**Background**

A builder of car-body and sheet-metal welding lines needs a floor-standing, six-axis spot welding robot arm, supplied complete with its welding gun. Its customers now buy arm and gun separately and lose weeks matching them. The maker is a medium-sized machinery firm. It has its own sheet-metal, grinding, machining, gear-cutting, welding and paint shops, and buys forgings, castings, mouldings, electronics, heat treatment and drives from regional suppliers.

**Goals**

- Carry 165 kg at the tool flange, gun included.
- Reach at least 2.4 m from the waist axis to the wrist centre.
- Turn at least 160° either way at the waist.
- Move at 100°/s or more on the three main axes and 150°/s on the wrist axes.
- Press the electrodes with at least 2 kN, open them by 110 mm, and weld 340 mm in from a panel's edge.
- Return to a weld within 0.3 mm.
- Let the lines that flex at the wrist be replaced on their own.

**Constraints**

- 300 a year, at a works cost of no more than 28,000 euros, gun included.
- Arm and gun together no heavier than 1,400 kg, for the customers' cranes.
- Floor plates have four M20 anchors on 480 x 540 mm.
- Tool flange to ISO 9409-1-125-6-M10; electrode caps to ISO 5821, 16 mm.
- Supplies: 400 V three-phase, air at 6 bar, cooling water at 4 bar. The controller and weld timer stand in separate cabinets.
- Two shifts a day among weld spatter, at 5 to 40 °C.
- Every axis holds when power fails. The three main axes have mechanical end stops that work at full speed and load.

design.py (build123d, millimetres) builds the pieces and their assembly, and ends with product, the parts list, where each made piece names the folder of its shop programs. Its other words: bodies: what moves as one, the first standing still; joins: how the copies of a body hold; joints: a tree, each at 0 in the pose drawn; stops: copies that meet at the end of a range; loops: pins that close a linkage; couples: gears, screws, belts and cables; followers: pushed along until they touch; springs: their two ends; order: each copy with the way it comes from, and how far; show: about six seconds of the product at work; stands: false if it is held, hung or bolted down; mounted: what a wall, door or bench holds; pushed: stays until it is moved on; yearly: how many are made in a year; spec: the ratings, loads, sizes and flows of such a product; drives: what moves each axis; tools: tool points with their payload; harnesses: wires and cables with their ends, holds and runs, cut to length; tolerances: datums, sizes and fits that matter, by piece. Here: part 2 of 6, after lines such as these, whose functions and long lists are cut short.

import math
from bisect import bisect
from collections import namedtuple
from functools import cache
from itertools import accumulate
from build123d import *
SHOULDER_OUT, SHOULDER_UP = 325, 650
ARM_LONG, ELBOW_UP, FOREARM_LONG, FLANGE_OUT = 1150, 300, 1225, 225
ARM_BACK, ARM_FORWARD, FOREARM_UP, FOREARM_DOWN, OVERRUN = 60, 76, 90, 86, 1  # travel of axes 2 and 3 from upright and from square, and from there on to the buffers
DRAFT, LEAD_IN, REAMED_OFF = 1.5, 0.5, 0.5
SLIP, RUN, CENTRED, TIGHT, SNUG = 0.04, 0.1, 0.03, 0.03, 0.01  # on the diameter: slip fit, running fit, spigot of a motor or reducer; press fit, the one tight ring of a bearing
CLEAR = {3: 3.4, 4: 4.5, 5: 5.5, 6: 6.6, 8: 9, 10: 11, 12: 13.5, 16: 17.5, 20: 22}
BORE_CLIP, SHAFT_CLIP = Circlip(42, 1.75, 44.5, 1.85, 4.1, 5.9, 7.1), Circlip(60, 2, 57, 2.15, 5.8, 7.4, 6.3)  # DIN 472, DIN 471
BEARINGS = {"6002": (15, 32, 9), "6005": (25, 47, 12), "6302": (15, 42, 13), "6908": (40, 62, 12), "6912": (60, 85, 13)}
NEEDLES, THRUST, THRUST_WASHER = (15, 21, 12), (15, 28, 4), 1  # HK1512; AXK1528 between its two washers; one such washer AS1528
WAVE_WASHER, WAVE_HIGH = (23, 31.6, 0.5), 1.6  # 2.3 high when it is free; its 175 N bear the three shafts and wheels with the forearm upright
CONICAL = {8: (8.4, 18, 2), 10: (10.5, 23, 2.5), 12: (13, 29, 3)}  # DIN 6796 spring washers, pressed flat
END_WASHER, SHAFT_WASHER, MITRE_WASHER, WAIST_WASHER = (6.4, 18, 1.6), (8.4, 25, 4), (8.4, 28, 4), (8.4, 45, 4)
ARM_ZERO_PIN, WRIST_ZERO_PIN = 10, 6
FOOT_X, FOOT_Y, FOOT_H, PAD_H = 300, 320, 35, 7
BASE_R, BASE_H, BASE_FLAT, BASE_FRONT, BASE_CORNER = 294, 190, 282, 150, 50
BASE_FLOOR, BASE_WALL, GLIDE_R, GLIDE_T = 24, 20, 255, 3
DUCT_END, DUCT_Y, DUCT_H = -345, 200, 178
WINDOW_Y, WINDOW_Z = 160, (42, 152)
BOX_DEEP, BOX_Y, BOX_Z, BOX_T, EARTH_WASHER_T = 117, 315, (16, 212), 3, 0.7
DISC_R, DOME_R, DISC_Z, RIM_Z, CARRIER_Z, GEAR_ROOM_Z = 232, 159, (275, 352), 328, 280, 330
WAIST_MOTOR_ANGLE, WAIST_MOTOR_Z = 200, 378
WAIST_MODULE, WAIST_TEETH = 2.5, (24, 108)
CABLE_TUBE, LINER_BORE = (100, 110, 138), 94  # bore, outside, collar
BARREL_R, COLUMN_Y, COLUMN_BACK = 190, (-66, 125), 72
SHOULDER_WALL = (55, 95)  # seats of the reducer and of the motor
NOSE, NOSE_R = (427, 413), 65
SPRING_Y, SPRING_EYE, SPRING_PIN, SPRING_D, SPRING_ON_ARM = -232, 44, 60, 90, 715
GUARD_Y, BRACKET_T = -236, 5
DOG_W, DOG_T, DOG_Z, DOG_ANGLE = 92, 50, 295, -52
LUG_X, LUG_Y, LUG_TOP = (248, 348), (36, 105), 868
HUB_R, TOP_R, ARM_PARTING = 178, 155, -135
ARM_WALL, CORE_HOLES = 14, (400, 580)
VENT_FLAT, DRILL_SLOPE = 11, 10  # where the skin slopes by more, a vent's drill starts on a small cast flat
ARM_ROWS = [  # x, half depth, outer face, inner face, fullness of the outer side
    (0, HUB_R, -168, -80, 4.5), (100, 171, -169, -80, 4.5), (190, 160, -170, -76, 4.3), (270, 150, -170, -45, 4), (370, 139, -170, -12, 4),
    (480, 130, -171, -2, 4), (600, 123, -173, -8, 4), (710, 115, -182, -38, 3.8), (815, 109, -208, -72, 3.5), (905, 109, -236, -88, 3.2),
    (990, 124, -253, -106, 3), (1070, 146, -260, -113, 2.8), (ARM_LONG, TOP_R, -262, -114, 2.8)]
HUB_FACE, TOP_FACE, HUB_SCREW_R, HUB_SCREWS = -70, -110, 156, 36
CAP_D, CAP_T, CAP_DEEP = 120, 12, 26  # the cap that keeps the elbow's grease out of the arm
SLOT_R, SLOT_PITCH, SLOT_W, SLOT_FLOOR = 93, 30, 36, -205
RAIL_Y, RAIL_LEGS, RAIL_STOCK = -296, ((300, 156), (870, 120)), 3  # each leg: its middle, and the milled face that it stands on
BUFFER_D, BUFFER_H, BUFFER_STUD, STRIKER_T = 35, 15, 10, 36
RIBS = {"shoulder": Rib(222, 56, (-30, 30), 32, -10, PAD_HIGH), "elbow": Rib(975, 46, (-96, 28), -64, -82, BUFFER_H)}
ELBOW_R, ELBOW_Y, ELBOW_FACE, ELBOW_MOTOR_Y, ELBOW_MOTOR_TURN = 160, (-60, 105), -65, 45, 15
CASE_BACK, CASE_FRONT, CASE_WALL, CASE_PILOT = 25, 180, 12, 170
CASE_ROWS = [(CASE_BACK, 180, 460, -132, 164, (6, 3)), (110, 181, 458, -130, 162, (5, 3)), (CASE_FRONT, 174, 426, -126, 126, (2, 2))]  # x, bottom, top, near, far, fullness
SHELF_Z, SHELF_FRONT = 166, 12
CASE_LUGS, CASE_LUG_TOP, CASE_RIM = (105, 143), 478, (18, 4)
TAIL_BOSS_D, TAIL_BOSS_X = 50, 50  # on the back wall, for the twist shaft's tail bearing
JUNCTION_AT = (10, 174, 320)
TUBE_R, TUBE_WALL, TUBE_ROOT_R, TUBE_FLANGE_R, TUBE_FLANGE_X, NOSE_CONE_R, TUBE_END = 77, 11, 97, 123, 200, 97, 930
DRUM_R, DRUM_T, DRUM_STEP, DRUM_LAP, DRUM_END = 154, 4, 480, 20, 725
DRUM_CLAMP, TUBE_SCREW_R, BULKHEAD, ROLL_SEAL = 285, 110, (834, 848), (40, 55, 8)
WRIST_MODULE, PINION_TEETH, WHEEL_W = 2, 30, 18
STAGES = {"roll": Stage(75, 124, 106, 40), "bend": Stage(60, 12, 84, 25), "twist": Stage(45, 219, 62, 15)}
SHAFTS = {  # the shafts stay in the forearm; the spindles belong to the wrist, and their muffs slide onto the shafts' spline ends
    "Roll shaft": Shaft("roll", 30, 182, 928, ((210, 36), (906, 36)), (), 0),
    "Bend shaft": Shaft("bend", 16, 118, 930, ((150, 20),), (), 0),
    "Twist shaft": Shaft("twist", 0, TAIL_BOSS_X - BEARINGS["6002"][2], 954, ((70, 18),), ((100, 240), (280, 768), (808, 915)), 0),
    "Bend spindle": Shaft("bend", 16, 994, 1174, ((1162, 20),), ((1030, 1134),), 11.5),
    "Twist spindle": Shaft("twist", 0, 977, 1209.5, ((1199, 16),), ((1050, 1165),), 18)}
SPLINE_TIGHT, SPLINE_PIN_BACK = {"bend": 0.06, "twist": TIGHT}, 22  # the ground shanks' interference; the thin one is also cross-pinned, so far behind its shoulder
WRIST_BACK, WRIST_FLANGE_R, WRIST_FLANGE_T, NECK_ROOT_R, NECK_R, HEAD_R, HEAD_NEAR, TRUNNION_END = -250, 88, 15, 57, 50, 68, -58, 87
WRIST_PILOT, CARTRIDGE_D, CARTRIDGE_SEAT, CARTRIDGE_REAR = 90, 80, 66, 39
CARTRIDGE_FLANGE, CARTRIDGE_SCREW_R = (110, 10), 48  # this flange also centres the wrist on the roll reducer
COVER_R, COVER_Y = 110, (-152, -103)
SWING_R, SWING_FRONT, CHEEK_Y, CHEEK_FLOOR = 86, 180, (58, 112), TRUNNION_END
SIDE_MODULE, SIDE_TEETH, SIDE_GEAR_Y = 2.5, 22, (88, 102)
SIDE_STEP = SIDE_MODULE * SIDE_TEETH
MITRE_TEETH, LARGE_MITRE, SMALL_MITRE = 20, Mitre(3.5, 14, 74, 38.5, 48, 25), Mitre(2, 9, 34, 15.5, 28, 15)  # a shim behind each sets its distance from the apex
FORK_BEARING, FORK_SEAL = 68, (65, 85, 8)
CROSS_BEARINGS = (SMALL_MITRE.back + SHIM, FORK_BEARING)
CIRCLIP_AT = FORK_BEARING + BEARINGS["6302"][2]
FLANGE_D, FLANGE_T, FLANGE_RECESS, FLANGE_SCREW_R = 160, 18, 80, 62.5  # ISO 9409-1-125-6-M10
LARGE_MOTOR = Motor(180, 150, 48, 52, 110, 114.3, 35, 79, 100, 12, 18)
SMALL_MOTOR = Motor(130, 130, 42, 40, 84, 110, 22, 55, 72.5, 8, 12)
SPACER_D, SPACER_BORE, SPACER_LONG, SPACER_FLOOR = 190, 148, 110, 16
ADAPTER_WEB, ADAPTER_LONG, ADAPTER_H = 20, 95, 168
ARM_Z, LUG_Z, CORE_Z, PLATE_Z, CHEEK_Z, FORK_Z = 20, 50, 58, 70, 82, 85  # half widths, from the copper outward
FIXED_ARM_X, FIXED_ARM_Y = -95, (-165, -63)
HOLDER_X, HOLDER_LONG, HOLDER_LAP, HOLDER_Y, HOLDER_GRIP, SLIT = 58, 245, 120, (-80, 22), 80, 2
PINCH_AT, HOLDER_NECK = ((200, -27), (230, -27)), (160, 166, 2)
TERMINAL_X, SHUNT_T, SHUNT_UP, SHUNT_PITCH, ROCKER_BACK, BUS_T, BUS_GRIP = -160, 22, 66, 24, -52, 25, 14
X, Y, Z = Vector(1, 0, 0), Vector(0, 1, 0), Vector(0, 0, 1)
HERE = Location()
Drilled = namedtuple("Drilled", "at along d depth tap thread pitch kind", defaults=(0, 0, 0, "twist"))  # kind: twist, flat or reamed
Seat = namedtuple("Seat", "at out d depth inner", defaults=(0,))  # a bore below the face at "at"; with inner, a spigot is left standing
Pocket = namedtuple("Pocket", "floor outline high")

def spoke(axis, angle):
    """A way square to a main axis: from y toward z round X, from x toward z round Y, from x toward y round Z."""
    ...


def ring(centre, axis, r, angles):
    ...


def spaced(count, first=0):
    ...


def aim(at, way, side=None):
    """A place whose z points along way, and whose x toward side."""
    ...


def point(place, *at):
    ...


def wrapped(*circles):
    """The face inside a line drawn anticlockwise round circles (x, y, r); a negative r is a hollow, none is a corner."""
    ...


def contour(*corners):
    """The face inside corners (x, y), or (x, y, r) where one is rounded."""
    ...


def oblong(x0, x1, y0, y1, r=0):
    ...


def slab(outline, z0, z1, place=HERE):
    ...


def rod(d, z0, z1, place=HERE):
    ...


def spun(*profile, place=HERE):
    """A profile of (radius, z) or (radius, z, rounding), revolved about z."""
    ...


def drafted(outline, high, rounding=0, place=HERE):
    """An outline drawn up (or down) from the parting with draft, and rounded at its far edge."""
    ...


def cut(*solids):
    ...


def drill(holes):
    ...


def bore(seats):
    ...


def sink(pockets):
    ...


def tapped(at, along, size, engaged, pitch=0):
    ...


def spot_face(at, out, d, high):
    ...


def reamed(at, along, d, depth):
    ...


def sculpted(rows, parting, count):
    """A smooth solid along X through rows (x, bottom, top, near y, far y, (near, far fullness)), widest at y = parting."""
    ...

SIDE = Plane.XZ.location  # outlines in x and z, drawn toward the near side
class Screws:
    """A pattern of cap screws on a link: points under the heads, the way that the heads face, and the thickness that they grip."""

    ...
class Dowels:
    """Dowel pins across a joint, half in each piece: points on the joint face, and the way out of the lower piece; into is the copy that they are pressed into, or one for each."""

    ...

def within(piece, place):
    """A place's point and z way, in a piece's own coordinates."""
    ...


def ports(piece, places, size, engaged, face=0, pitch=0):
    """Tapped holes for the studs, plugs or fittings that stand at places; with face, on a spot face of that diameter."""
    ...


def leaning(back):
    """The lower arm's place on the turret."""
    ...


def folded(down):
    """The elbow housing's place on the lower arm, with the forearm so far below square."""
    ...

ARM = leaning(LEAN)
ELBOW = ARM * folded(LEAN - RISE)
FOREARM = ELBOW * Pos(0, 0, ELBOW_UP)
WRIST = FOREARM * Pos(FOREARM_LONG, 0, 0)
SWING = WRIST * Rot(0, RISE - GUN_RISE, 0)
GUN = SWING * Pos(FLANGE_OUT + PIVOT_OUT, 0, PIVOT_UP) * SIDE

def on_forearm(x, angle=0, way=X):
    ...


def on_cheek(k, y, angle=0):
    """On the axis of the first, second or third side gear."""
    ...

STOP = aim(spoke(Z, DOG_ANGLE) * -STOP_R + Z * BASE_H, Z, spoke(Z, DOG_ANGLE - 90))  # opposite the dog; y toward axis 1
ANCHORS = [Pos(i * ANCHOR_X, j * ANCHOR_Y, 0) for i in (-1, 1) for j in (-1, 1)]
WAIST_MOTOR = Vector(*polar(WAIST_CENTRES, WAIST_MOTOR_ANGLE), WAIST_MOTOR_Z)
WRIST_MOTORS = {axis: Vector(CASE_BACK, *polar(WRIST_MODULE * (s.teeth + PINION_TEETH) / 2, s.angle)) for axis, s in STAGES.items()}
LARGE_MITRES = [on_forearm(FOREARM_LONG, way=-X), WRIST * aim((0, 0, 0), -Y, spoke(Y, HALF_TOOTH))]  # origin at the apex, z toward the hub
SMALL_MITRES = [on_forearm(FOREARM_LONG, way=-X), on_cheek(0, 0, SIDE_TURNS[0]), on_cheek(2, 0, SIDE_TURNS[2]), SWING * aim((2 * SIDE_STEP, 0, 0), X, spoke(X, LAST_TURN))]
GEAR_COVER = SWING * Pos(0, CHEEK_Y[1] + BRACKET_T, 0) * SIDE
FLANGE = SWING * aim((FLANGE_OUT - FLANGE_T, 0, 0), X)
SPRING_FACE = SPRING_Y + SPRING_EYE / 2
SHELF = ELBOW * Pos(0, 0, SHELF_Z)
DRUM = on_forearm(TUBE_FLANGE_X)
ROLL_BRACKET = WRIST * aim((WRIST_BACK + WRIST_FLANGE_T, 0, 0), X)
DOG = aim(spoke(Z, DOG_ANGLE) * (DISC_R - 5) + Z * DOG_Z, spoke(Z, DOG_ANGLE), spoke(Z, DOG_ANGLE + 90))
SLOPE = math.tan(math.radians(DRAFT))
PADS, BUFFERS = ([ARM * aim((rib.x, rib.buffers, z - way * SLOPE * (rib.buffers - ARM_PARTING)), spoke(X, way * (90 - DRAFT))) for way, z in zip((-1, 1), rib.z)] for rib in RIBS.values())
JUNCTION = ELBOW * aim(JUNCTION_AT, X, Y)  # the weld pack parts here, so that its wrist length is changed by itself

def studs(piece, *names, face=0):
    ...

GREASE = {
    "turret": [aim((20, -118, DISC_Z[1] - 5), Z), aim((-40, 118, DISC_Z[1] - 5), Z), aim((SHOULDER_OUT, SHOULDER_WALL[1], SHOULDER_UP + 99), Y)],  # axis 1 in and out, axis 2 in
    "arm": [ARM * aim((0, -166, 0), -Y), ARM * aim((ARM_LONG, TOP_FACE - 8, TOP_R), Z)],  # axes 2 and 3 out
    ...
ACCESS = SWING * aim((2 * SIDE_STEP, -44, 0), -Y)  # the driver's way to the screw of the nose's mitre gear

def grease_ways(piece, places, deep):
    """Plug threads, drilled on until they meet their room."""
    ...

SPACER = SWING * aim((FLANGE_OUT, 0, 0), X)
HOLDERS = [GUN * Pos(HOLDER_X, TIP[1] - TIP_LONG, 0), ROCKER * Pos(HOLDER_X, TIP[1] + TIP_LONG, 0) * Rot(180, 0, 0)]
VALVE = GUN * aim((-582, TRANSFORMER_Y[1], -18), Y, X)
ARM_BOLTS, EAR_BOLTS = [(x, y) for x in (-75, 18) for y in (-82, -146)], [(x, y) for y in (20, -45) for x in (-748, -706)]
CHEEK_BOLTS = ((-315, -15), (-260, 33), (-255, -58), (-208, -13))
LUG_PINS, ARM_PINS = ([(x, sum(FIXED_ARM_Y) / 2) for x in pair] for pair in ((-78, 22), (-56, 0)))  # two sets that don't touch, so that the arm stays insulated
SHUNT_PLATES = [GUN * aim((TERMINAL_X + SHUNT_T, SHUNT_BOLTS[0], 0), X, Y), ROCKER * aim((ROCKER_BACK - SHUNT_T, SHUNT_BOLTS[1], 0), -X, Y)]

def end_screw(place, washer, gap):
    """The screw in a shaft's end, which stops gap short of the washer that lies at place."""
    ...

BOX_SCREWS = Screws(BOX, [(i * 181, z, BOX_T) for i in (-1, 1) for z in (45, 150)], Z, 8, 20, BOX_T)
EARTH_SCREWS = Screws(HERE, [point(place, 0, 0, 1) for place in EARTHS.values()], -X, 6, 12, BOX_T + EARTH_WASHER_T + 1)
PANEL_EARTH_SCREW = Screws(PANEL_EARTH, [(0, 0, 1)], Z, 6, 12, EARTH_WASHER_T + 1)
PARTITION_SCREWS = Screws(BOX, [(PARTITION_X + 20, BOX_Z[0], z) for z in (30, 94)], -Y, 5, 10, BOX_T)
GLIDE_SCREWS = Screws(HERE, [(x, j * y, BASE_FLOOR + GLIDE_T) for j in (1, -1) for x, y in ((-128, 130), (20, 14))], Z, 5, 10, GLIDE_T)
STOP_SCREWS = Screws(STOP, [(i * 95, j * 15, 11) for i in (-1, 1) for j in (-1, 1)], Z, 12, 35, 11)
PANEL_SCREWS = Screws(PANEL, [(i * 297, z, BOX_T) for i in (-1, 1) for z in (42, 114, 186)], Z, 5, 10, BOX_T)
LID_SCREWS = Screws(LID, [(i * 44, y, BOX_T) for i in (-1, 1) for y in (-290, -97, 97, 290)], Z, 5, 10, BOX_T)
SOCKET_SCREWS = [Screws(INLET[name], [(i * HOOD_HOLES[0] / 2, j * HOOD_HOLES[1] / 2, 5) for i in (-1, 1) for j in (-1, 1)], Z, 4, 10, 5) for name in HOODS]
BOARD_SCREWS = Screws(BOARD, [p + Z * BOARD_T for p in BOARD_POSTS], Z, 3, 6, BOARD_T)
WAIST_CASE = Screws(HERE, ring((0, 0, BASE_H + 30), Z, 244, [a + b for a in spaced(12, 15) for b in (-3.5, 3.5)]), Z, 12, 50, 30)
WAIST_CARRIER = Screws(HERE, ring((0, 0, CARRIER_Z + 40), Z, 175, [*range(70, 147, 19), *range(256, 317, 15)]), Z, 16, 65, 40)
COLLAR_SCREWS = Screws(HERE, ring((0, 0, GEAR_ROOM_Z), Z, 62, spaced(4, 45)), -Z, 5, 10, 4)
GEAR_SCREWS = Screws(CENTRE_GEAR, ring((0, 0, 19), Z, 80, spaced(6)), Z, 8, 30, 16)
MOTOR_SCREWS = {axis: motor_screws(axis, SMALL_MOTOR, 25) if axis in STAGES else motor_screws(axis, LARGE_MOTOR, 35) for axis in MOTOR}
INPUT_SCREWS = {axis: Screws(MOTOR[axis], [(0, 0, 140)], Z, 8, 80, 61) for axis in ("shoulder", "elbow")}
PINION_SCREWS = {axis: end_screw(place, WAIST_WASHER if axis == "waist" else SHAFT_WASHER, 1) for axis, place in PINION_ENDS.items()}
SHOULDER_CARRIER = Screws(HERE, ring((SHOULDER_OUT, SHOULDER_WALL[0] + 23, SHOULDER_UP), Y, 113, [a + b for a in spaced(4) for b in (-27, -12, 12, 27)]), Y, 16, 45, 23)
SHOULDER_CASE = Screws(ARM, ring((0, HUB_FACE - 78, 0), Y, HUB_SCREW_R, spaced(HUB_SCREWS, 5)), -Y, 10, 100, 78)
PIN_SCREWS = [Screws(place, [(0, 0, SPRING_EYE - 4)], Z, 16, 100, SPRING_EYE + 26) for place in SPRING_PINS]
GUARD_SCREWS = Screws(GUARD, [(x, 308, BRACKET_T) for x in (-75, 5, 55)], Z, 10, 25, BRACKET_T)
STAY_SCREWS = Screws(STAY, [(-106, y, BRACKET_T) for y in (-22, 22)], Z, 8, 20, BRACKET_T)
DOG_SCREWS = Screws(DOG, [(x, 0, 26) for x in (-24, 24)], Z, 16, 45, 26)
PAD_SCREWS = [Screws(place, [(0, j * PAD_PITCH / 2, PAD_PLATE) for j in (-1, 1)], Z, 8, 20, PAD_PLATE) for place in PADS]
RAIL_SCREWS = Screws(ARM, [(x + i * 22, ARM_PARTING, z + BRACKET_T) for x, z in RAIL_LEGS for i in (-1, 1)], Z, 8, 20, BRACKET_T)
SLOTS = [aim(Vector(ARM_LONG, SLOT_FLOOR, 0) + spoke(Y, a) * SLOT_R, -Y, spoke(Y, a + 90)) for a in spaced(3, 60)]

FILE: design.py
ELBOW_CARRIER = Screws(ARM, [point(slot, k * SLOT_PITCH, 0, 0) for slot in SLOTS for k in (-1, 0, 1)], -Y, 16, 120, TOP_FACE - SLOT_FLOOR)
ELBOW_CASE = Screws(ELBOW, ring((0, ELBOW_FACE - 25, 0), Y, 137, spaced(16, 11.25)), -Y, 10, 45, 25)
SHELF_SCREWS = Screws(SHELF, [(x, y, BRACKET_T) for x, y in ((-42, -18), (-42, 18), (-8, 0))], Z, 10, 25, BRACKET_T)
JUNCTION_SCREWS = Screws(JUNCTION, [(BRACKET_T, 0, z) for z in (45, 75)], X, 8, 20, BRACKET_T)
TUBE_SCREWS = Screws(DRUM, ring((0, 0, 0), Z, TUBE_SCREW_R, spaced(12, 15)), Z, 12, 35, TUBE_FLANGE_X - CASE_FRONT)
DRUM_SCREWS = Screws(DRUM, ring((0, 0, DRUM_T), Z, TUBE_SCREW_R, spaced(6)), Z, 6, 12, DRUM_T)
ROLL_CASE = Screws(FOREARM, ring((TUBE_END + 20, 0, 0), X, 87.5, spaced(12, 15)), X, 8, 35, 20)
ROLL_CARRIER = Screws(ROLL_BRACKET, ring((0, 0, 0), Z, 68, range(15, 226, 30)), Z, 10, 30, WRIST_FLANGE_T)
ROLL_BRACKET_SCREWS = Screws(ROLL_BRACKET, ring((0, 0, BRACKET_T), Z, 68, range(255, 346, 30)), Z, 10, 35, WRIST_FLANGE_T + BRACKET_T)
SLEEVE = on_forearm(FOREARM_LONG + WRIST_BACK)
SLEEVE_SCREWS = Screws(SLEEVE, ring((0, 0, -4.5), Z, CARTRIDGE_SCREW_R, spaced(4)), -Z, 5, 16, 4.5)
BEND_CARRIER = Screws(WRIST, ring((0, HEAD_NEAR - 66, 0), Y, 56, [0, 36, 72, 108, 144, 216, 252, 288, 324]), -Y, 10, 80, 66)
BEND_CASE = Screws(SWING, ring((0, COVER_Y[1] + 20, 0), Y, 87.5, [a + b for a in (100, 280) for b in range(-36, 37, 18)]), Y, 8, 35, 20)
COVER_SCREWS = Screws(SWING, [(157, COVER_Y[1] - 10, z) for z in (-45, -15, 15, 45)], -Y, 12, 25, 10)
GEAR_COVER_SCREWS = Screws(GEAR_COVER, [(-50, 0, 0), (151, 0, 0), *((x, j * z, 0) for x, z in ((4, 50), (112, 41)) for j in (-1, 1))], -Z, 5, 12, BRACKET_T)
GEAR_ENDS = {"Side gear-1": on_cheek(0, SIDE_GEAR_Y[1]), "Idler gear-1": on_cheek(1, SIDE_GEAR_Y[1] + 2 * RUN + THRUST_WASHER), "Side gear-2": on_cheek(2, SIDE_GEAR_Y[1]),
             **{f"Small mitre gear-{k}": place * aim((0, 0, SMALL_MITRE.toe), -Z) for k, place in enumerate(SMALL_MITRES, 1)}}
SEATED = ("Idler gear-1", "Small mitre gear-1")  # these two washers seat on their pin and spindle, and leave the thrust washers their end play
END_SCREWS = {gear: end_screw(place, END_WASHER, 0 if gear in SEATED else 0.5) for gear, place in GEAR_ENDS.items()}
BEND_END = LARGE_MITRES[1] * aim((0, 0, LARGE_MITRE.toe), -Z)
BEND_SCREW = end_screw(BEND_END, MITRE_WASHER, 0.5)
TWIST_CASE = Screws(SWING, ring((SWING_FRONT + 15, 0, 0), X, 74, spaced(12, 15)), X, 6, 25, 15)
TWIST_CARRIER = Screws(FLANGE, ring((0, 0, 9), Z, 50, [a + b for a in spaced(6) for b in (-10, 10)]), Z, 8, 20, 9)
FLANGE_SCREWS = Screws(SPACER, ring((0, 0, SPACER_FLOOR), Z, FLANGE_SCREW_R, spaced(6, 30)), Z, 10, 30, SPACER_FLOOR)
ADAPTER_SCREWS = Screws(SPACER, ring((0, 0, SPACER_LONG + ADAPTER_WEB), Z, 84, (57, 123, 237, 303)), Z, 10, 45, ADAPTER_WEB)
EAR_SCREWS = [Screws(GUN, [(x, y, k * CHEEK_Z) for x, y in EAR_BOLTS], Z * k, 12, 40, CHEEK_Z - CORE_Z) for k in (1, -1)]
PLATE_SCREWS = [Screws(GUN, [(x, y, k * PLATE_Z) for x, y in ((-550, -68), (-370, 5))], Z * k, 10, 25, PLATE_Z - CORE_Z) for k in (1, -1)]
CHEEK_SCREWS = [Screws(GUN, [(x, y, k * CHEEK_Z) for x, y in CHEEK_BOLTS], Z * k, 10, 40, CHEEK_Z - CORE_Z) for k in (1, -1)]
FORK_SEAT = FORK_Z - 6
FORK_SCREWS = Screws(GUN, [(x, y, FORK_SEAT + CONICAL[12][2]) for x, y in ARM_BOLTS], Z, 12, 180, 2 * (FORK_SEAT + CONICAL[12][2]))
LAP_SCREWS = [Screws(h, [(x, y, 12) for x in (38, 96) for y in (2, -60)], Z, 12, 30, 12) for h in HOLDERS]
CLAMP_SCREWS = [Screws(h, [(x, y, ARM_Z - 5) for x, y in PINCH_AT], Z, 8, 35, ARM_Z - 5 + SLIT / 2) for h in HOLDERS]
BUS_SEATS = [[Vector(x, FIXED_ARM_Y[0] - BUS_GRIP, 0) for x in pair] for pair in ((-141, -114), (-45, -12))]
BUS_SCREWS = [Screws(GUN, [seat - Y * CONICAL[10][2] for seat in pair], -Y, 10, 35, BUS_GRIP + CONICAL[10][2]) for pair in BUS_SEATS]
SHUNT_SCREWS = [Screws(place, [(i * SHUNT_PITCH / 2, 0, BRACKET_T + CONICAL[8][2]) for i in (-1, 1)], Z, 8, 40, SHUNT_T + BRACKET_T + CONICAL[8][2]) for place in SHUNT_PLATES]
VALVE_SCREWS = Screws(VALVE, [(-20, -32, 6), (40, 32, 6)], Z, 5, 16, 6)
STOP_DOWELS = Dowels(STOP, [(i * 60, 0, 0) for i in (-1, 1)], Z, 20, 40, "Base-1")  # these take the stop's blow
DOG_DOWEL = Dowels(DOG, [(0, 0, 0)], Z, 20, 40, "Turret-1")
TUBE_DOWEL = Dowels(on_forearm(CASE_FRONT), ring((0, 0, 0), Z, TUBE_SCREW_R, [90]), Z, 10, 24, "Elbow housing-1")  # keeps the zero of axis 4
SPLINE_PIN = Dowels(on_forearm(SHAFTS["Twist shaft"].end), [(0, 0, -SPLINE_PIN_BACK)], X, 4, 14, "Twist spline end-1")  # the bend spline end's bore keeps it in
COVER_DOWELS = Dowels(SWING, [(137, COVER_Y[1], z) for z in (-44, 44)], -Y, 12, 24, "Swing housing-1")  # the second stands in a slot of the cover
CARRIER_DOWEL = Dowels(FLANGE, ring((0, 0, 0), Z, 45, [30]), Z, 6, 16, "Twist reducer carrier-1")
SPACER_DOWELS = Dowels(SPACER, ring((0, 0, SPACER_LONG), Z, 84, (40, 220)), Z, 10, 24, "Gun spacer-1")  # the second stands in a slot of the adapter
CHEEK_DOWELS = [Dowels(GUN, [(x, y, way * PLATE_Z) for x, y in ((-335, -55), (-230, 15))], Z * way, 10, 24, (f"Side plate-{k}", f"{side} cheek-1"))
                for k, way, side in ((1, 1, "Near"), (2, -1, "Far"))]  # the second stands in a slot of the side plate
LUG_DOWELS = [Dowels(GUN, [(x, y, way * (LUG_Z + PLATE_Z) / 2) for x, y in LUG_PINS], Z, 12, 40, f"Pivot lug-{k}") for k, way in ((1, 1), (2, -1))]  # through cheek, lug and block
ARM_DOWELS = Dowels(GUN, [(x, y, 0) for x, y in ARM_PINS], Z, 12, 80, "Fixed arm-1")
EAR_DOWELS = [Dowels(GUN, [(-727, y, way * PLATE_Z) for y in (20, -45)], Z * way, 10, 24, f"Side plate-{k}") for k, way in ((1, 1), (2, -1))]
LAP_DOWELS = [Dowels(h, [(x, sum(HOLDER_Y) / 2, 0) for x in (20, 104)], Z, 12, 40, into) for h, into in zip(HOLDERS, ("Fixed arm-1", "Rocker-1"))]
CLINCHED = [(sheet, place * aim((0, 0, -p.grip - BOX_T), -Z))
            for sheet, p in (("Connector box-1", PANEL_SCREWS), ("Connector box-1", LID_SCREWS), ("Partition-1", PARTITION_SCREWS)) for place in p.places]
NUTS = [place * aim((0, 0, -p.grip), -Z) for p in (FORK_SCREWS, *EAR_SCREWS) for place in p.places]
SPRUNG = {8: [place for p in SHUNT_SCREWS for place in p.places], 10: [place for p in BUS_SCREWS for place in p.places], 12: FORK_SCREWS.places + NUTS[:4]}  # where copper or laminate settles


# ======================================================================== Castings
# Each has its outside, the room that its cores leave, the faces that are milled (a point and the way out), its seats and its holes.

FACES, SEATS, HOLES, POCKETS = {}, {}, {}, {}
GATES = {"Lower arm": Vector(3.5 - HUB_R, ARM_PARTING, 0), "Elbow housing": Vector(2.5 - ELBOW_R, 0, 0), "Wrist cover": Vector(177, COVER_Y[1], 0)}  # a flat is left where the runner is milled off
# Each axis is zeroed by a gauge pin through a pair of holes, axes 4 and 6 by a bridge with two pins: the lower arm upright, the forearm ZERO_FOLD below square, the wrist straight
ZERO_WAIST, ZERO_SHOULDER, ZERO_ELBOW, ZERO_FOLD, ZERO_BEND = -267, 206, Vector(RIBS["elbow"].x, 0, -60), 60, Vector(-35, 0, 35)
ZERO_BELLY = point(folded(ZERO_FOLD).inverse(), ZERO_ELBOW)
ZEROING = {
    "Base": [reamed((ZERO_WAIST, 0, BASE_H - 4), -Z, ARM_ZERO_PIN, 14)],
    "Turret": [reamed((ZERO_WAIST, 0, WAIST_MOTOR_Z), -Z, ARM_ZERO_PIN, 62), reamed((SHOULDER_OUT, LUG_Y[1], SHOULDER_UP + ZERO_SHOULDER), -Y, ARM_ZERO_PIN, LUG_Y[1] - LUG_Y[0] + 2)],
    "Lower arm": [reamed((ZERO_SHOULDER, RIBS["shoulder"].top, 0), -Y, ARM_ZERO_PIN, 12), reamed(ZERO_ELBOW + Y * RIBS["elbow"].top, -Y, ARM_ZERO_PIN, 12)],
    "Elbow housing": [reamed(ZERO_BELLY + Y * ELBOW_Y[0], Y, ARM_ZERO_PIN, 22), Drilled(ZERO_BELLY + Y * ELBOW_Y[1], -Y, CLEAR[ARM_ZERO_PIN], 18)],
    "Forearm tube": [reamed((TUBE_END - 15, -NOSE_CONE_R, 0), Y, WRIST_ZERO_PIN, 8)],
    "Wrist body": [reamed((WRIST_BACK + WRIST_FLANGE_T / 2, -WRIST_FLANGE_R, 0), Y, WRIST_ZERO_PIN, 8), reamed(ZERO_BEND + Y * 55, -Y, WRIST_ZERO_PIN, 8)],
    "Swing housing": [reamed(ZERO_BEND + Y * CHEEK_Y[1], -Y, WRIST_ZERO_PIN, CHEEK_Y[1] - CHEEK_Y[0] + 1), reamed(X * (SWING_FRONT - 12) + spoke(X, 60) * SWING_R, -spoke(X, 60), WRIST_ZERO_PIN, 8)],
    "Gear cover": [Drilled(Vector(ZERO_BEND.X, ZERO_BEND.Z, BRACKET_T), -Z, CLEAR[WRIST_ZERO_PIN], BRACKET_T)],
    "Tool flange": [reamed(Z * FLANGE_T / 2 + spoke(Z, 60) * FLANGE_D / 2, -spoke(Z, 60), WRIST_ZERO_PIN, 8)]}


def striker(axis, end, arm, reach, near, far, heel=None):
    """The cast ear that a rib's front (0) or back (1) buffer meets when the lower arm stands at arm; a gusset runs from its tip to heel."""
    way = 2 * end - 1
    face = RIBS[axis].z[end] + way * (RIBS[axis].high + SLOPE * ARM_PARTING)
    outline = contour((reach[0], face), (reach[1], face, 4), (reach[1], face + way * STRIKER_T / 2, 8), (heel[0], way * heel[1])) if heel else oblong(*reach, face, face + way * STRIKER_T, 4)
    return [drafted(outline, high, 0, arm * SIDE) for high in (near, -far)]


def base_drum(less=0):
    """Round behind, and squared off toward the work."""
    return wrapped((0, 0, BASE_R - less), *[(BASE_FLAT - BASE_CORNER, y, BASE_CORNER - less) for y in (-BASE_FRONT, BASE_FRONT)])


@cache
def base_outside():
    side = [(-FOOT_X, -FOOT_Y, 30), (FOOT_X, -FOOT_Y, 55), (FOOT_X, -205, 30), (BASE_FLAT + 7, -175, 30)]
    foot = contour(*side, *[(x, -y, r) for x, y, r in side[::-1]])
    parting = Pos(0, 0, PAD_H)
    with BuildPart() as outside:
        add(drafted(foot, FOOT_H - PAD_H, 5, parting))
        add(drafted(base_drum(), BASE_H - PAD_H - 4, 12, parting))
        add(drafted(oblong(DUCT_END - 40, -150, -DUCT_Y, DUCT_Y, 20), DUCT_H - PAD_H, 12, parting))
        add(spun((0, 160), (260.8, 160), (260, BASE_H), (0, BASE_H)))
        add(drafted(oblong(-125, 125, -34, 80, 26), BASE_H - PAD_H, 0, STOP * Pos(0, 0, PAD_H - BASE_H)))  # boss for the stop
        split(bisect_by=Plane.YZ.offset(DUCT_END))
        with BuildSketch():  # four pads
            add(foot)
            Rectangle(190, 3 * FOOT_Y, mode=Mode.SUBTRACT)
            Rectangle(3 * FOOT_X, 440, mode=Mode.SUBTRACT)
        extrude(amount=PAD_H)
    return outside.part


@cache
def base_room():
    with BuildPart() as room:
        r = BASE_R - BASE_WALL - 3
        add(spun((0, BASE_FLOOR), (r, BASE_FLOOR, 12), (r, BASE_H - 38, 12), (216, BASE_H - 38), (216, BASE_H), (0, BASE_H)))
        split(bisect_by=Plane.YZ.offset(BASE_FLAT - BASE_WALL - 3), keep=Keep.BOTTOM)
        add(slab(oblong(-WINDOW_Y, WINDOW_Y, *WINDOW_Z, 15), DUCT_END, -190, Plane.YZ.location))
        cut(drafted(oblong(-195, -145, -55, 55, 15), 22, 4, Pos(0, 0, BASE_FLOOR - 2)))  # boss for the two pack clamps
    return room.part


FACES["Base"] = [((0, 0, 0), -Z), ((0, 0, BASE_H), Z), ((DUCT_END, 0, 0), -X)]
SEATS["Base"] = [Seat((0, 0, BASE_H), Z, 440, 38)]
DRAINS = [(x, y) for x in (-110, 110) for y in (-170, 170)]  # they also hold the casting down on the mill
LIFTING = [(270, 228, FOOT_H), (270, -228, FOOT_H), (-300, -172, DUCT_H)]  # for three eye bolts DIN 580 M20, which lift the folded robot
LOCATING = [(170, j * 290, FOOT_H) for j in (-1, 1)]  # for two pins of 16 in the floor plate, which take the waist's torque
HOLES["Base"] = [*WAIST_CASE.tapped(HERE), *BOX_SCREWS.tapped(HERE), *EARTH_SCREWS.tapped(HERE), *studs(HERE, "weld base", "motor base", face=20), *STOP_SCREWS.tapped(HERE), *STOP_DOWELS.reamed(HERE), *GLIDE_SCREWS.tapped(HERE),
                 *[tapped(at, -Z, 20, FOOT_H) for at in LIFTING], *[reamed(at, -Z, 16, FOOT_H + 2) for at in LOCATING], *ZEROING["Base"],
                 *[spot_face(a.position + Z * (FOOT_H - 1), Z, 40, 2) for a in ANCHORS], *[Drilled(a.position + Z * FOOT_H, -Z, CLEAR[20], FOOT_H + 4) for a in ANCHORS],
                 *[Drilled(Vector(x, y, BASE_FLOOR), -Z, 9, BASE_FLOOR - PAD_H + 1) for x, y in DRAINS]]


def make_base():
    with BuildPart() as base:
        add(base_outside())
        cut(base_room())
        bore(SEATS["Base"])
        drill(HOLES["Base"])
    return base.part


@cache
def turret_outside():
    column = wrapped((COLUMN_BACK + 20, 312, 20), (215, 322, 36), (NOSE[0] + 3, NOSE[1] + 12, 88), (SHOULDER_OUT, SHOULDER_UP, BARREL_R), (60, 560, -70), (COLUMN_BACK + 30, 455, 30))
    fall = 250 * math.tan(math.radians(DRAFT))
    with BuildPart() as outside:
        for r, top in ((DISC_R, RIM_Z), (DOME_R, DISC_Z[1] - 1)):
            add(rod(2 * r, DISC_Z[0], top + 1) & slab(contour((-250, 200), (250, 200), (250, top - fall), (0, top), (-250, top - fall)), -300, 300, Plane.YZ.location))
        add(drafted(column, -COLUMN_Y[0], 8, SIDE))
        add(drafted(column, -COLUMN_Y[1], 16, SIDE))
        add(spun((0, 0), (NOSE_R + 17, 0), (NOSE_R + 15, 80, 20), (NOSE_R + 2, 110, 40), (NOSE_R - 1, -SPRING_FACE - 6), (NOSE_R - 7, -SPRING_FACE), (0, -SPRING_FACE), place=aim((NOSE[0], 0, NOSE[1]), -Y)))
        add(drafted(oblong(-100, 82, 282, 334, 14), -GUARD_Y, 3, SIDE))  # pad for the guard
        x, y = WAIST_MOTOR.X, WAIST_MOTOR.Y
        add(slab(contour((x - 118, y - 92, 40), (x + 88, y - 92, 25), (x + 92, 0), (x + 91, y + 92, 25), (x - 121, y + 92, 25), (x - 122, 0)), 300, WAIST_MOTOR_Z)
            & slab(contour((-250, 326), (0, 318), (250, 326), (250, 400), (-250, 400)), -300, 0, Plane.YZ.location))  # motor pad
        add(drafted(oblong(*LUG_X, 800, LUG_TOP, 10), -LUG_Y[1], 3, SIDE))  # for the eye that lifts the bare turret
        for end, back in enumerate((-ARM_FORWARD - OVERRUN, ARM_BACK + OVERRUN)):
            add(striker("shoulder", end, leaning(back), (165, 250), 50, 32, (118, 140) if end else (145, 170)))
    return outside.part


@cache
def turret_rooms():
    shoulder = aim((SHOULDER_OUT, 0, SHOULDER_UP), Y)
    with BuildPart() as gears:
        add(spun((0, DISC_Z[0]), (143, DISC_Z[0]), (143, GEAR_ROOM_Z, 5), (51, GEAR_ROOM_Z), (51, DISC_Z[1] + 4), (0, DISC_Z[1] + 4)))
        add(rod(78, DISC_Z[0], WAIST_MOTOR_Z, Pos(WAIST_MOTOR.X, WAIST_MOTOR.Y, 0)))
        add(slab(contour((100, -70), (170, -105, 20), (215, -40, 40), (215, 40, 40), (170, 105, 20), (100, 70)), 296, 322, Rot(0, 0, WAIST_MOTOR_ANGLE)))
    with BuildPart() as barrel:
        near, far = SHOULDER_WALL[0] - 5, SHOULDER_WALL[1] + 3
        add(spun((0, COLUMN_Y[0]), (175, COLUMN_Y[0]), (175, -26), (160, -16), (160, near, 6), (53, near), (53, far), (150, far, 8), (154, COLUMN_Y[1]), (0, COLUMN_Y[1]), place=shoulder))
        add(slab(wrapped((0, -40, 9), (0, -99, 9)), near - 1, SHOULDER_WALL[0] + 7, shoulder))  # grease runs from the plug, behind the carrier, to the input gear
    pockets = [slab(outline, -COLUMN_Y[1], 40, SIDE) - rod(374, -50, -8, shoulder) for outline in (
        contour((100, 362, 12), (150, 362, 12), (170, 333, 12), (255, 333, 12), (255, 482, 12), (205, 512, 60), (153, 580, 6), (135, 510, 30), (100, 465, 14)),
        contour((273, 333, 12), (350, 345, 12), (350, 472, 12), (273, 477, 12)), contour((368, 348, 12), (495, 378, 50), (496, 595, 6), (450, 520, 60), (368, 474, 12)))]
    return [gears.part, barrel.part, *pockets[:2], pockets[2] + rod(90, 30, 162, aim((NOSE[0], 0, NOSE[1] + 3), -Y))]


FACES["Turret"] = [((0, 0, DISC_Z[0]), -Z), (WAIST_MOTOR, Z), ((0, SPRING_FACE, 0), -Y)]
SEATS["Turret"] = [Seat((0, 0, DISC_Z[0]), -Z, 420, CARRIER_Z - DISC_Z[0]), Seat((0, 0, GEAR_ROOM_Z), -Z, CABLE_TUBE[2], 4), Seat((0, 0, GEAR_ROOM_Z + 4), -Z, CABLE_TUBE[1], 20),
                   Seat(WAIST_MOTOR, Z, LARGE_MOTOR.pilot, 8), Seat((SHOULDER_OUT, SHOULDER_WALL[0] - 5, SHOULDER_UP), -Y, 270, 5),
                   Seat((NOSE[0], SPRING_FACE, NOSE[1]), -Y, SPRING_PIN - 10, 30),
                   Seat((SHOULDER_OUT, SHOULDER_WALL[1] + 3, SHOULDER_UP), Y, 262, 3), Seat((SHOULDER_OUT, SHOULDER_WALL[1], SHOULDER_UP), Y, LARGE_MOTOR.pilot, 8)]
POCKETS["Turret"] = [Pocket(aim((DOG.position.X, DOG.position.Y, RIM_Z), -Z, spoke(Z, DOG_ANGLE)), oblong(0, 24, -59, 59, 11), RIM_Z - DISC_Z[0])]
OVER_BARREL = oblong(LUG_X[0] - 24, LUG_X[1] + 24, 800, LUG_TOP + 24) - Pos(SHOULDER_OUT, SHOULDER_UP) * Face(Wire.make_circle(BARREL_R + 0.5))
POCKETS["Turret"] += [Pocket(Pos(0, LUG_Y[0], 0) * SIDE, OVER_BARREL.face(), LUG_Y[0] + 1)]  # the arm's stop rib passes the lug here
POCKET_DRAINS = [Drilled(Vector(x, COLUMN_Y[0], z), Y, 6, 32) for x, z in ((120, 375), (300, 350), (150, 490), (486, 525))]  # drains, and the casting's hold-down holes on the mill

HOLES["Turret"] = [*POCKET_DRAINS, *WAIST_CARRIER.clear(HERE, 12), *SHOULDER_CARRIER.clear(HERE, 20), *MOTOR_SCREWS["waist"].tapped(HERE), *MOTOR_SCREWS["shoulder"].tapped(HERE),
                   *PIN_SCREWS[0].tapped(HERE), *GUARD_SCREWS.tapped(HERE), *STAY_SCREWS.tapped(HERE), *DOG_SCREWS.tapped(HERE), *DOG_DOWEL.reamed(HERE), *COLLAR_SCREWS.tapped(HERE), *studs(HERE, "weld waist", "motor waist"),
                   *ports(HERE, GREASE["turret"][:2], 10, 18, 18, 1), *grease_ways(HERE, GREASE["turret"][2:], 35), tapped((285, sum(LUG_Y) / 2, LUG_TOP - 1), -Z, 16, 24), *ZEROING["Turret"]]


def make_turret():
    with BuildPart() as turret:
        add(turret_outside())
        cut(*turret_rooms())
        bore(SEATS["Turret"])
        sink(POCKETS["Turret"])
        drill(HOLES["Turret"])
    return turret.part


def arm_row(x, half, near, far, n):
    return x, -half, half, near, far, (n, 3.5)


def arm_end(row, way):
    """Rows that close an end of the arm as a round hub about the row's axis."""
    x, r, near, far, n = row
    fall = lambda y, f, power: ARM_PARTING + (y - ARM_PARTING) * (1 - (1 - f * f) ** (power / 2)) ** (1 / power)
    return [(x + way * r * math.sqrt(1 - f * f), r * f, fall(near, f, n), fall(far, f, 3.5), n) for f in (0.1, 0.2, 0.3, 0.4, 0.5, 0.6, 0.7, 0.8, 0.87, 0.93, 0.97, 0.99)][::-way]


def vent_flats(skin):
    """The dimples that give the vents a square start."""
    r = VENT_FLAT / 2
    for vent in VENTS:
        at, out = min(skin.find_intersection_points(Axis(vent.at, vent.along)), key=lambda hit: (hit[0] - vent.at).length)
        if (slope := out.get_angle(-vent.along)) > DRILL_SLOPE:
            deep = r * math.tan(math.radians(slope)) + LEAD_IN
            yield aim(at + vent.along * deep, vent.along) * Solid.make_loft([Pos(0, 0, z) * Wire.make_circle(r + flare) for z, flare in ((0, 0), (-5, 1), (-10, 3))])


@cache
def lower_arm_outside():
    rows = [*arm_end(ARM_ROWS[0], -1), *ARM_ROWS, *arm_end(ARM_ROWS[-1], 1)]
    with BuildPart() as outside:
        add(sculpted([arm_row(*r) for r in rows], ARM_PARTING, 56))
        cut(*vent_flats(outside.part))
        add(spun((0, -130), (171.5, -130), (170, HUB_FACE), (0, HUB_FACE), place=aim((0, 0, 0), Y, Z)))
        add(spun((0, -130), (141, -130), (140, TOP_FACE + 5), (0, TOP_FACE + 5), place=aim((ARM_LONG, 0, 0), Y, Z)))
        add(spun((0, 150), (78, 150), (56, 188, 30), (52, -SPRING_FACE - 4), (48, -SPRING_FACE), (0, -SPRING_FACE), place=aim((SPRING_ON_ARM, 0, 0), -Y)))
        add([spun((0, -40), (19, -40), (16, RAIL_STOCK - 0.45), (0, RAIL_STOCK), place=Pos(x + i * 22, ARM_PARTING, z) * Rot(0, 0, 40)) for x, z in RAIL_LEGS for i in (-1, 1)])
        parting = Pos(0, ARM_PARTING, 0) * SIDE
        add([drafted(oblong(rib.x - rib.wide / 2, rib.x + rib.wide / 2, *rib.z, 6), ARM_PARTING - rib.top, 0, parting) for rib in RIBS.values()])
        boss = oblong(ARM_LONG - 14, ARM_LONG + 14, 120, TOP_R + 0.5, 4)  # for the grease plug
        add([drafted(boss, ARM_PARTING - TOP_FACE - 2, 0, parting), drafted(boss, 8, 0, parting)])
    return outside.part


@cache
def lower_arm_room():
    rows = [(x, half - ARM_WALL, near + ARM_WALL, far - ARM_WALL - 2, n) for x, half, near, far, n in ARM_ROWS[3:10]]
    rows = [(95, 152, -153, -96, 4), (190, 143, -154, -93, 4), *rows, (965, 92, -228, -120, 2.6)]
    top = aim((ARM_LONG, 0, 0), -Y, Z)
    with BuildPart() as room:
        add(sculpted([arm_row(*r) for r in rows], ARM_PARTING - 4, 24))
        add(spun((0, -TOP_FACE - 5), (55, -TOP_FACE - 5), (55, 141), (139, 141, 8), (130, 190, 40), (88, 230, 40), (0, 245), place=top))
        add(slab(oblong(940, 1090, -84, 84, 20), 146, 204, SIDE))
        cut(*[slab(wrapped((-SLOT_PITCH, 0, 27), (SLOT_PITCH, 0, 27)), -110, 60, slot) for slot in SLOTS])  # pillars for the elbow's screws
        cut(rod(46, 138, 200, aim((SPRING_ON_ARM, 0, 0), -Y)), rod(2 * HUB_R, 0, 200, SIDE))
        cut(slab(oblong(-8, 8, -HUB_R, HUB_R), 0, 118, Pos(RIBS["shoulder"].x, 0, 0) * SIDE))  # a web behind the stop rib leads its blow into the side walls
        add([rod(70, -60, 1, aim((x, 0, 0), Y)) for x in CORE_HOLES])
    return [room.part, spun((0, -150), (134, -150, 12), (138, HUB_FACE), (0, HUB_FACE), place=aim((0, 0, 0), Y))]


FACES["Lower arm"] = [((0, HUB_FACE, 0), Y), ((0, TOP_FACE + 5, 0), Y), ((0, SPRING_FACE, 0), -Y)]
SEATS["Lower arm"] = [Seat((0, HUB_FACE, 0), Y, 286, 8), Seat((ARM_LONG, TOP_FACE + 5, 0), Y, 226, 5), Seat((ARM_LONG, TOP_FACE, 0), Y, CAP_D, CAP_DEEP),
                      Seat((SPRING_ON_ARM, SPRING_FACE, 0), -Y, SPRING_PIN - 10, 30)]
POCKETS["Lower arm"] = [Pocket(slot, wrapped((-SLOT_PITCH - 4, 0, SLOT_W / 2), (SLOT_PITCH + 4, 0, SLOT_W / 2)), 56) for slot in SLOTS]
POCKETS["Lower arm"] += [Pocket(aim(GATES["Lower arm"] + Y * 4, -Y, -X), oblong(0, 24, -48, 48, 11), 26)]
POCKETS["Lower arm"] += [Pocket(aim((x, ARM_PARTING + 20, z), -Y, Z), oblong(0, 24, -54, 54, 11), 40) for x, z in RAIL_LEGS]
VENTS = [Drilled(Vector(x, y, z), way, 6, 50) for x, _, near, far, _ in (ARM_ROWS[3], *ARM_ROWS[8:10]) for z in (-6, 66) for y, way in ((near - 1, Y), (far + 1, -Y))]  # vents, and the casting's hold-down holes on the mill
HOLES["Lower arm"] = [*SHOULDER_CASE.clear(ARM, 24), *ELBOW_CARRIER.clear(ARM), *PIN_SCREWS[1].tapped(ARM), *RAIL_SCREWS.tapped(ARM, 26), *ports(ARM, GREASE["arm"][:1], 10, 16, 18, 1), *VENTS,
                      *grease_ways(ARM, GREASE["arm"][1:], TOP_R - CAP_D // 2 + 2), *ports(ARM, BUFFERS, 8, BUFFER_STUD), *[h for s in PAD_SCREWS for h in s.tapped(ARM)], *ZEROING["Lower arm"]]


def make_lower_arm():
    with BuildPart() as arm:
        add(lower_arm_outside())
        cut(*lower_arm_room())
        bore(SEATS["Lower arm"])
        sink(POCKETS["Lower arm"])
        drill(HOLES["Lower arm"])
    return arm.part


@cache
def elbow_housing_outside():
    hub = wrapped((0, 0, ELBOW_R), (138, 48, 142), (240, 104, 31), (190, 153, -18), (140, 225, 32), (66, 225, 32), (20, 174, -14))
    shelf = oblong(-60, 10, 120, SHELF_Z + 4, 8)
    with BuildPart() as outside:
        add([drafted(hub, -ELBOW_Y[0], 26, SIDE), drafted(hub, -ELBOW_Y[1], 20, SIDE)])
        add(spun((0, 20), (152, 20), (150, -ELBOW_FACE), (0, -ELBOW_FACE), place=aim((0, 0, 0), -Y)))
        add([drafted(shelf, 34, 0, SIDE), drafted(shelf, -34, 0, SIDE)])
        add(sculpted(CASE_ROWS, 1, 8))
        (back, low, high, near, far, n), (wide, proud) = CASE_ROWS[0], CASE_RIM
        add(sculpted([(x, low - proud, high + proud, near - proud, far + proud, n) for x in (back, back + wide)], 1, 2))  # rim of the motors' face
        add([drafted(oblong(x - 13, x + 13, 420, CASE_LUG_TOP, 3), high, 0, SIDE) for x in CASE_LUGS for high in (8, -30)])
        x, y, z = JUNCTION_AT
        add(drafted(oblong(x + 24, x + 96, z - 34, z + 34, 12), -y, 0, SIDE))  # pad for the junction plate
        add(striker("elbow", 0, folded(FOREARM_DOWN + OVERRUN).inverse(), (953, 997), 95, 10))
        flange = spun((0, 58), (155, 58), (157, 100), (0, 100), place=SIDE)
        add([half - flange for half in striker("elbow", 1, folded(-FOREARM_UP - OVERRUN).inverse(), (953, 1025), 95, 20)])
    return outside.part


@cache
def elbow_housing_rooms():
    x, low, high, near, far, n = CASE_ROWS[1]
    inner = (low + CASE_WALL, high - CASE_WALL, near + CASE_WALL, far - CASE_WALL, (4, 3))
    with BuildPart() as gears:
        add(sculpted([(CASE_BACK + 20, *inner), (x, *inner), (136, low + 16, high - 22, near + 16, far - 26, (3.4, 2.6))], 1, 6))
        add(rod(CASE_PILOT - 6, 120, CASE_FRONT, aim((0, 0, ELBOW_UP), X)))
        add([rod(76, 0, 25, aim(at + Z * ELBOW_UP, X)) for at in WRIST_MOTORS.values()])
        cut(rod(TAIL_BOSS_D, CASE_BACK, TAIL_BOSS_X, aim((0, 0, ELBOW_UP), X)))
    with BuildPart() as drive:
        floor = ELBOW_MOTOR_Y + 3
        add(spun((0, ELBOW_FACE), (122, ELBOW_FACE), (122, 12, 3), (53, 12), (53, floor), (127, floor, 3), (129, ELBOW_Y[1]), (0, ELBOW_Y[1]), place=aim((0, 0, 0), Y)))
        add(slab(contour((80, -116), (190, -62, 20), (256, 10, 40), (254, 116, 20), (160, 122, 12), (148, 168, 10), (45, 164, 5), (45, 100)), -ELBOW_Y[1] + 16, 40, SIDE) - rod(292, -200, 200, SIDE))
        add([slab(oblong(100, 170, -24, 24), -85, -55, SIDE * Rot(0, 0, a)) for a in (-15, 40)])  # the pocket opens beside the motor, and stays dry
    return [gears.part, drive.part]


FACES["Elbow housing"] = [((0, ELBOW_FACE, 0), -Y), ((CASE_FRONT, 0, 0), X), ((CASE_BACK, 0, 0), -X)]
SEATS["Elbow housing"] = [Seat((0, ELBOW_FACE, 0), -Y, 250, 22), Seat((0, ELBOW_MOTOR_Y + 3, 0), Y, 242, 3), Seat((0, ELBOW_MOTOR_Y, 0), Y, LARGE_MOTOR.pilot, 8),
                          Seat((CASE_FRONT, 0, ELBOW_UP), X, CASE_PILOT, 10), *[Seat(at + Z * ELBOW_UP, -X, SMALL_MOTOR.pilot, 7) for at in WRIST_MOTORS.values()],
                          Seat((TAIL_BOSS_X, 0, ELBOW_UP), X, BEARINGS["6002"][1], BEARINGS["6002"][2] + WAVE_HIGH)]
POCKETS["Elbow housing"] = [Pocket(aim((SHELF_FRONT, 0, SHELF_Z), -X, Z), oblong(0, 24, -47, 47, 11), 73)]
HOLES["Elbow housing"] = [*ELBOW_CASE.tapped(ELBOW), *TUBE_SCREWS.tapped(ELBOW), *TUBE_DOWEL.reamed(ELBOW), *SHELF_SCREWS.tapped(ELBOW), *MOTOR_SCREWS["elbow"].tapped(ELBOW),
                          *[h for axis in STAGES for h in MOTOR_SCREWS[axis].tapped(ELBOW, 20)], *studs(ELBOW, "weld hub", "motor hub", "motor cheek", face=20), *JUNCTION_SCREWS.tapped(ELBOW),
                          *[tapped((x, 11, CASE_LUG_TOP), -Z, 8, 12) for x in CASE_LUGS], *ZEROING["Elbow housing"],
                          *ports(ELBOW, GREASE["elbow"][:2], 10, 16, 18, 1), *grease_ways(ELBOW, GREASE["elbow"][2:], 35), spot_face(GATES["Elbow housing"] + Y * 6, -X, 58, 48)]


def make_elbow_housing():
    with BuildPart() as housing:
        add(elbow_housing_outside())
        cut(*elbow_housing_rooms())
        bore(SEATS["Elbow housing"])
        sink(POCKETS["Elbow housing"])
        drill(HOLES["Elbow housing"])
    return housing.part


ALONG = aim((0, 0, 0), X)


@cache
def forearm_tube_outside():
    back = CASE_FRONT - 8
    with BuildPart() as outside:
        add(spun((0, back), (TUBE_FLANGE_R, back), (TUBE_FLANGE_R, TUBE_FLANGE_X), (TUBE_ROOT_R, TUBE_FLANGE_X), (TUBE_ROOT_R, TUBE_FLANGE_X + 7), (TUBE_R, 232, 30), (TUBE_R, 785, 30), (NOSE_CONE_R, 825, 30), (NOSE_CONE_R, TUBE_END), (0, TUBE_END), place=ALONG))
        add(spun((0, 60), (19, 60), (15, TUBE_R + 6), (0, TUBE_R + 6), place=aim((DRUM_CLAMP, 0, 0), -Z)))
    return outside.part


@cache
def forearm_tube_room():
    r = TUBE_R - TUBE_WALL
    return spun((0, CASE_FRONT - 8), (39, CASE_FRONT - 8), (39, 194), (r, 204, 8), (r, 800, 30), (75, BULKHEAD[0], 8), (24, BULKHEAD[0]),
                (24, BULKHEAD[1]), (75, BULKHEAD[1], 5), (75, TUBE_END), (0, TUBE_END), place=ALONG)


FACES["Forearm tube"] = [((CASE_FRONT - 8, 0, 0), -X), ((TUBE_END, 0, 0), X), ((TUBE_FLANGE_X, 0, 0), X)]
SEATS["Forearm tube"] = [Seat((CASE_FRONT - 8, 0, 0), -X, 2 * TUBE_FLANGE_R + 4, 8, CASE_PILOT - CENTRED), Seat((CASE_FRONT - 8, 0, 0), -X, 85, 13), Seat((TUBE_END, 0, 0), X, 158, 37),
                         Seat((BULKHEAD[1], 0, 0), X, *ROLL_SEAL[1:])]
HOLES["Forearm tube"] = [*TUBE_SCREWS.clear(FOREARM), *TUBE_DOWEL.reamed(FOREARM, 0, 1), *DRUM_SCREWS.tapped(FOREARM), *ROLL_CASE.tapped(FOREARM), *studs(FOREARM, "weld drum"), *grease_ways(FOREARM, GREASE["forearm"], 24), *ZEROING["Forearm tube"]]


def make_forearm_tube():
    with BuildPart() as tube:
        add(forearm_tube_outside())
        cut(forearm_tube_room())
        bore(SEATS["Forearm tube"])
        drill(HOLES["Forearm tube"])
    return tube.part


@cache
def wrist_body_outside():
    with BuildPart() as outside:
        add(spun((0, WRIST_BACK), (WRIST_FLANGE_R, WRIST_BACK), (WRIST_FLANGE_R, WRIST_BACK + WRIST_FLANGE_T), (NECK_ROOT_R, WRIST_BACK + WRIST_FLANGE_T), (NECK_ROOT_R, WRIST_BACK + WRIST_FLANGE_T + 6), (NECK_R, -170, 100), (NECK_R, -20), (0, -20), place=ALONG))
        add(spun((0, HEAD_NEAR), (HEAD_R, HEAD_NEAR), (HEAD_R, 53, 2), (36, 56.5), (34, TRUNNION_END), (0, TRUNNION_END), place=aim((0, 0, 0), Y)))
    return outside.part


@cache
def wrist_body_room():
    with BuildPart() as room:
        add(spun((0, WRIST_BACK), (37, WRIST_BACK), (37, -183), (41, -179), (41, -31), (31, -21), (0, -21), place=ALONG))
        add(rod(84, HEAD_NEAR, 32, aim((0, 0, 0), Y)))
    return room.part


GROOVES = {"Wrist body": [(aim((0, CIRCLIP_AT, 0), Y), clip) for clip in (BORE_CLIP, SHAFT_CLIP)],  # a circlip takes each mitre gear's thrust, and one holds the fork's bearing on its shoulder
           "Swing housing": [(aim((2 * SIDE_STEP, CIRCLIP_AT, 0), Y), BORE_CLIP)]}


def groove(name):
    for place, clip in GROOVES[name]:
        radii = clip.groove / 2, clip.d - clip.groove / 2
        cut(spun((radii[0], 0), (radii[1], 0), (radii[1], clip.slot), (radii[0], clip.slot), place=place))


def cross_seats(x):
    return [Seat((x, CHEEK_FLOOR, 0), Y, BORE_CLIP.d - less, CHEEK_FLOOR - CROSS_BEARINGS[0] + deeper) for less, deeper in ((6, 4), (SNUG, 0))]


FACES["Wrist body"] = [((WRIST_BACK, 0, 0), -X), ((0, HEAD_NEAR, 0), -Y), ((0, TRUNNION_END, 0), Y), ((WRIST_BACK + WRIST_FLANGE_T, 0, 0), X)]
SEATS["Wrist body"] = [Seat((WRIST_BACK, 0, 0), -X, CARTRIDGE_D, CARTRIDGE_SEAT + 6), Seat((0, HEAD_NEAR, 0), -Y, WRIST_PILOT, 5),
                       Seat((0, TRUNNION_END, 0), Y, 76, TRUNNION_END - FORK_BEARING, SHAFT_CLIP.d + SNUG), Seat((0, FORK_BEARING, 0), Y, 76, 11, FORK_SEAL[0]), *cross_seats(0)]
HOLES["Wrist body"] = [*ROLL_CARRIER.clear(WRIST), *ROLL_BRACKET_SCREWS.clear(WRIST), *SLEEVE_SCREWS.tapped(WRIST), *BEND_CARRIER.tapped(WRIST), *grease_ways(WRIST, GREASE["wrist"], 28), *ZEROING["Wrist body"]]


def make_wrist_body():
    with BuildPart() as body:
        add(wrist_body_outside())
        cut(wrist_body_room())
        bore(SEATS["Wrist body"])
        groove("Wrist body")
        drill(HOLES["Wrist body"])
    return body.part


def cheek_outline(grown=0):
    return wrapped((0, 0, 56 + grown), (2 * SIDE_STEP, 0, 47 + grown))


@cache
def swing_housing_outside():
    with BuildPart() as outside:
        add(slab(cheek_outline(), -CHEEK_Y[1], -CHEEK_Y[0] + 5, SIDE))
        add(slab(contour((CHEEK_Y[0], 0), (CHEEK_Y[0] + 1.8, 70), (120, 70), (120, -70), (CHEEK_Y[0] + 1.8, -70)), -80, 200, Plane.YZ.location), mode=Mode.INTERSECT)
        add(spun((0, 80), (18, 80), (SWING_R, 130, 14), (SWING_R, SWING_FRONT), (0, SWING_FRONT), place=ALONG))
        add(spun((0, -48), (35, -44, 14), (35, 66), (0, 66), place=aim((2 * SIDE_STEP, 0, 0), Y)))
        add(slab(contour((123, 0), (125, -58, 8), (175, -58, 12), (177, 0), (175, 58, 12), (125, 58, 8)), 40, -COVER_Y[1], SIDE))  # pad for the cover's arm
    return outside.part


@cache
def swing_housing_room():
    with BuildPart() as room:
        add(spun((0, 104), (28, 104), (28, 146), (63, 146), (63, SWING_FRONT), (0, SWING_FRONT), place=ALONG))
        add([rod(d, -30, y, aim((2 * SIDE_STEP, 0, 0), Y)) for d, y in ((50, 32), (30, CHEEK_Y[1]))])
    return room.part


FACES["Swing housing"] = [((SWING_FRONT, 0, 0), X), ((0, CHEEK_Y[1], 0), Y), ((0, COVER_Y[1], 0), -Y)]
POCKETS["Swing housing"] = [Pocket(aim((0, CHEEK_FLOOR, 0), Y), cheek_outline(-12), CHEEK_Y[1] - CHEEK_FLOOR)]
SEATS["Swing housing"] = [Seat((SWING_FRONT, 0, 0), X, 134, 33), Seat((0, CHEEK_FLOOR, 0), Y, FORK_SEAL[1], CHEEK_FLOOR - CHEEK_Y[0] + 2), *cross_seats(2 * SIDE_STEP)]
HOLES["Swing housing"] = [*TWIST_CASE.tapped(SWING), *COVER_SCREWS.tapped(SWING), *COVER_DOWELS.reamed(SWING), *GEAR_COVER_SCREWS.tapped(SWING), reamed((SIDE_STEP, CHEEK_FLOOR, 0), -Y, 12, 21),
                          spot_face(*within(SWING, ACCESS), 18, 30), *ports(SWING, [ACCESS], 14, 10, 0, 1.5), *grease_ways(SWING, GREASE["nose"], 60), *ZEROING["Swing housing"]]


def make_swing_housing():
    with BuildPart() as housing:
        add(swing_housing_outside())
        cut(swing_housing_room())
        sink(POCKETS["Swing housing"])
        bore(SEATS["Swing housing"])
        groove("Swing housing")
        drill(HOLES["Swing housing"])
    return housing.part


@cache
def wrist_cover_outside():
    face, high = Pos(0, COVER_Y[1], 0) * SIDE, COVER_Y[1] - COVER_Y[0]
    with BuildPart() as outside:
        add(spun((0, 0), (COVER_R, 0), (COVER_R - 2, high, 14), (86, high, 8), (78, high - 2, 8), (0, high - 2), place=face))
        add(drafted(contour((40, -88, 10), (178, -62, 16), (178, 62, 16), (40, 88, 10)), 22, 6, face))
    return outside.part


def wrist_cover_room():
    return spun((0, 0), (76, 0), (75, 37, 3), (0, 37), place=Pos(0, COVER_Y[1], 0) * SIDE)


FACES["Wrist cover"] = [((0, COVER_Y[1], 0), Y)]
SEATS["Wrist cover"] = [Seat((0, COVER_Y[1], 0), Y, 158, 36)]
HOLES["Wrist cover"] = [*BEND_CASE.tapped(SWING), *COVER_SCREWS.clear(SWING, 13), COVER_DOWELS.reamed(SWING, 0, 1)[0],
                        *ports(SWING, GREASE["swing"][:1], 10, 10, 18, 1), spot_face(GATES["Wrist cover"] - Y * 6, X, 30, 10)]
COVER_SLOT = COVER_DOWELS.slot(SWING, COVER_DOWELS.long / 2 + 1, 1)


def make_wrist_cover():
    with BuildPart() as cover:
        add(wrist_cover_outside())
        cut(wrist_cover_room())
        bore(SEATS["Wrist cover"])
        sink([COVER_SLOT])
        drill(HOLES["Wrist cover"])
    return cover.part


# ======================================================================== Turned pieces and gears

def blank(module, teeth):
    return module * (teeth + 2)


def pinion_steps(stage):
    teeth = stage.x - CASE_BACK - 1
    end, washer = teeth + WHEEL_W + 2, SMALL_MOTOR.reach + 1
    return (6, (40, teeth), (blank(WRIST_MODULE, PINION_TEETH), end)), (6, (SMALL_MOTOR.shaft, washer), *[(SHAFT_WASHER[1] + 5, end)] * (end > washer))


def wheel_steps(axis, *hub):
    stage = STAGES[axis]
    return (blank(WRIST_MODULE, stage.teeth), WHEEL_W), *hub


SIDE_W, SIDE_HUB, TAIL_HUB = SIDE_GEAR_Y[1] - SIDE_GEAR_Y[0], SIDE_GEAR_Y[0] - CIRCLIP_AT, STAGES["twist"].x - TAIL_BOSS_X
TURNED = {
    "Centre gear": ((0, (blank(WAIST_MODULE, WAIST_TEETH[1]), 28)), (0, (190, 3), (120, 16), (130, 28))),
    "Waist pinion": ((6, (52, 53), (blank(WAIST_MODULE, WAIST_TEETH[0]), LARGE_MOTOR.reach + 1)), (6, (LARGE_MOTOR.shaft, LARGE_MOTOR.reach + 1))),
    "Cable tube": ((-160, (CABLE_TUBE[1], 0), (CABLE_TUBE[2] - 0.5, 4), (CABLE_TUBE[1] - SLIP, 22)), (-160, (CABLE_TUBE[0], 22))),
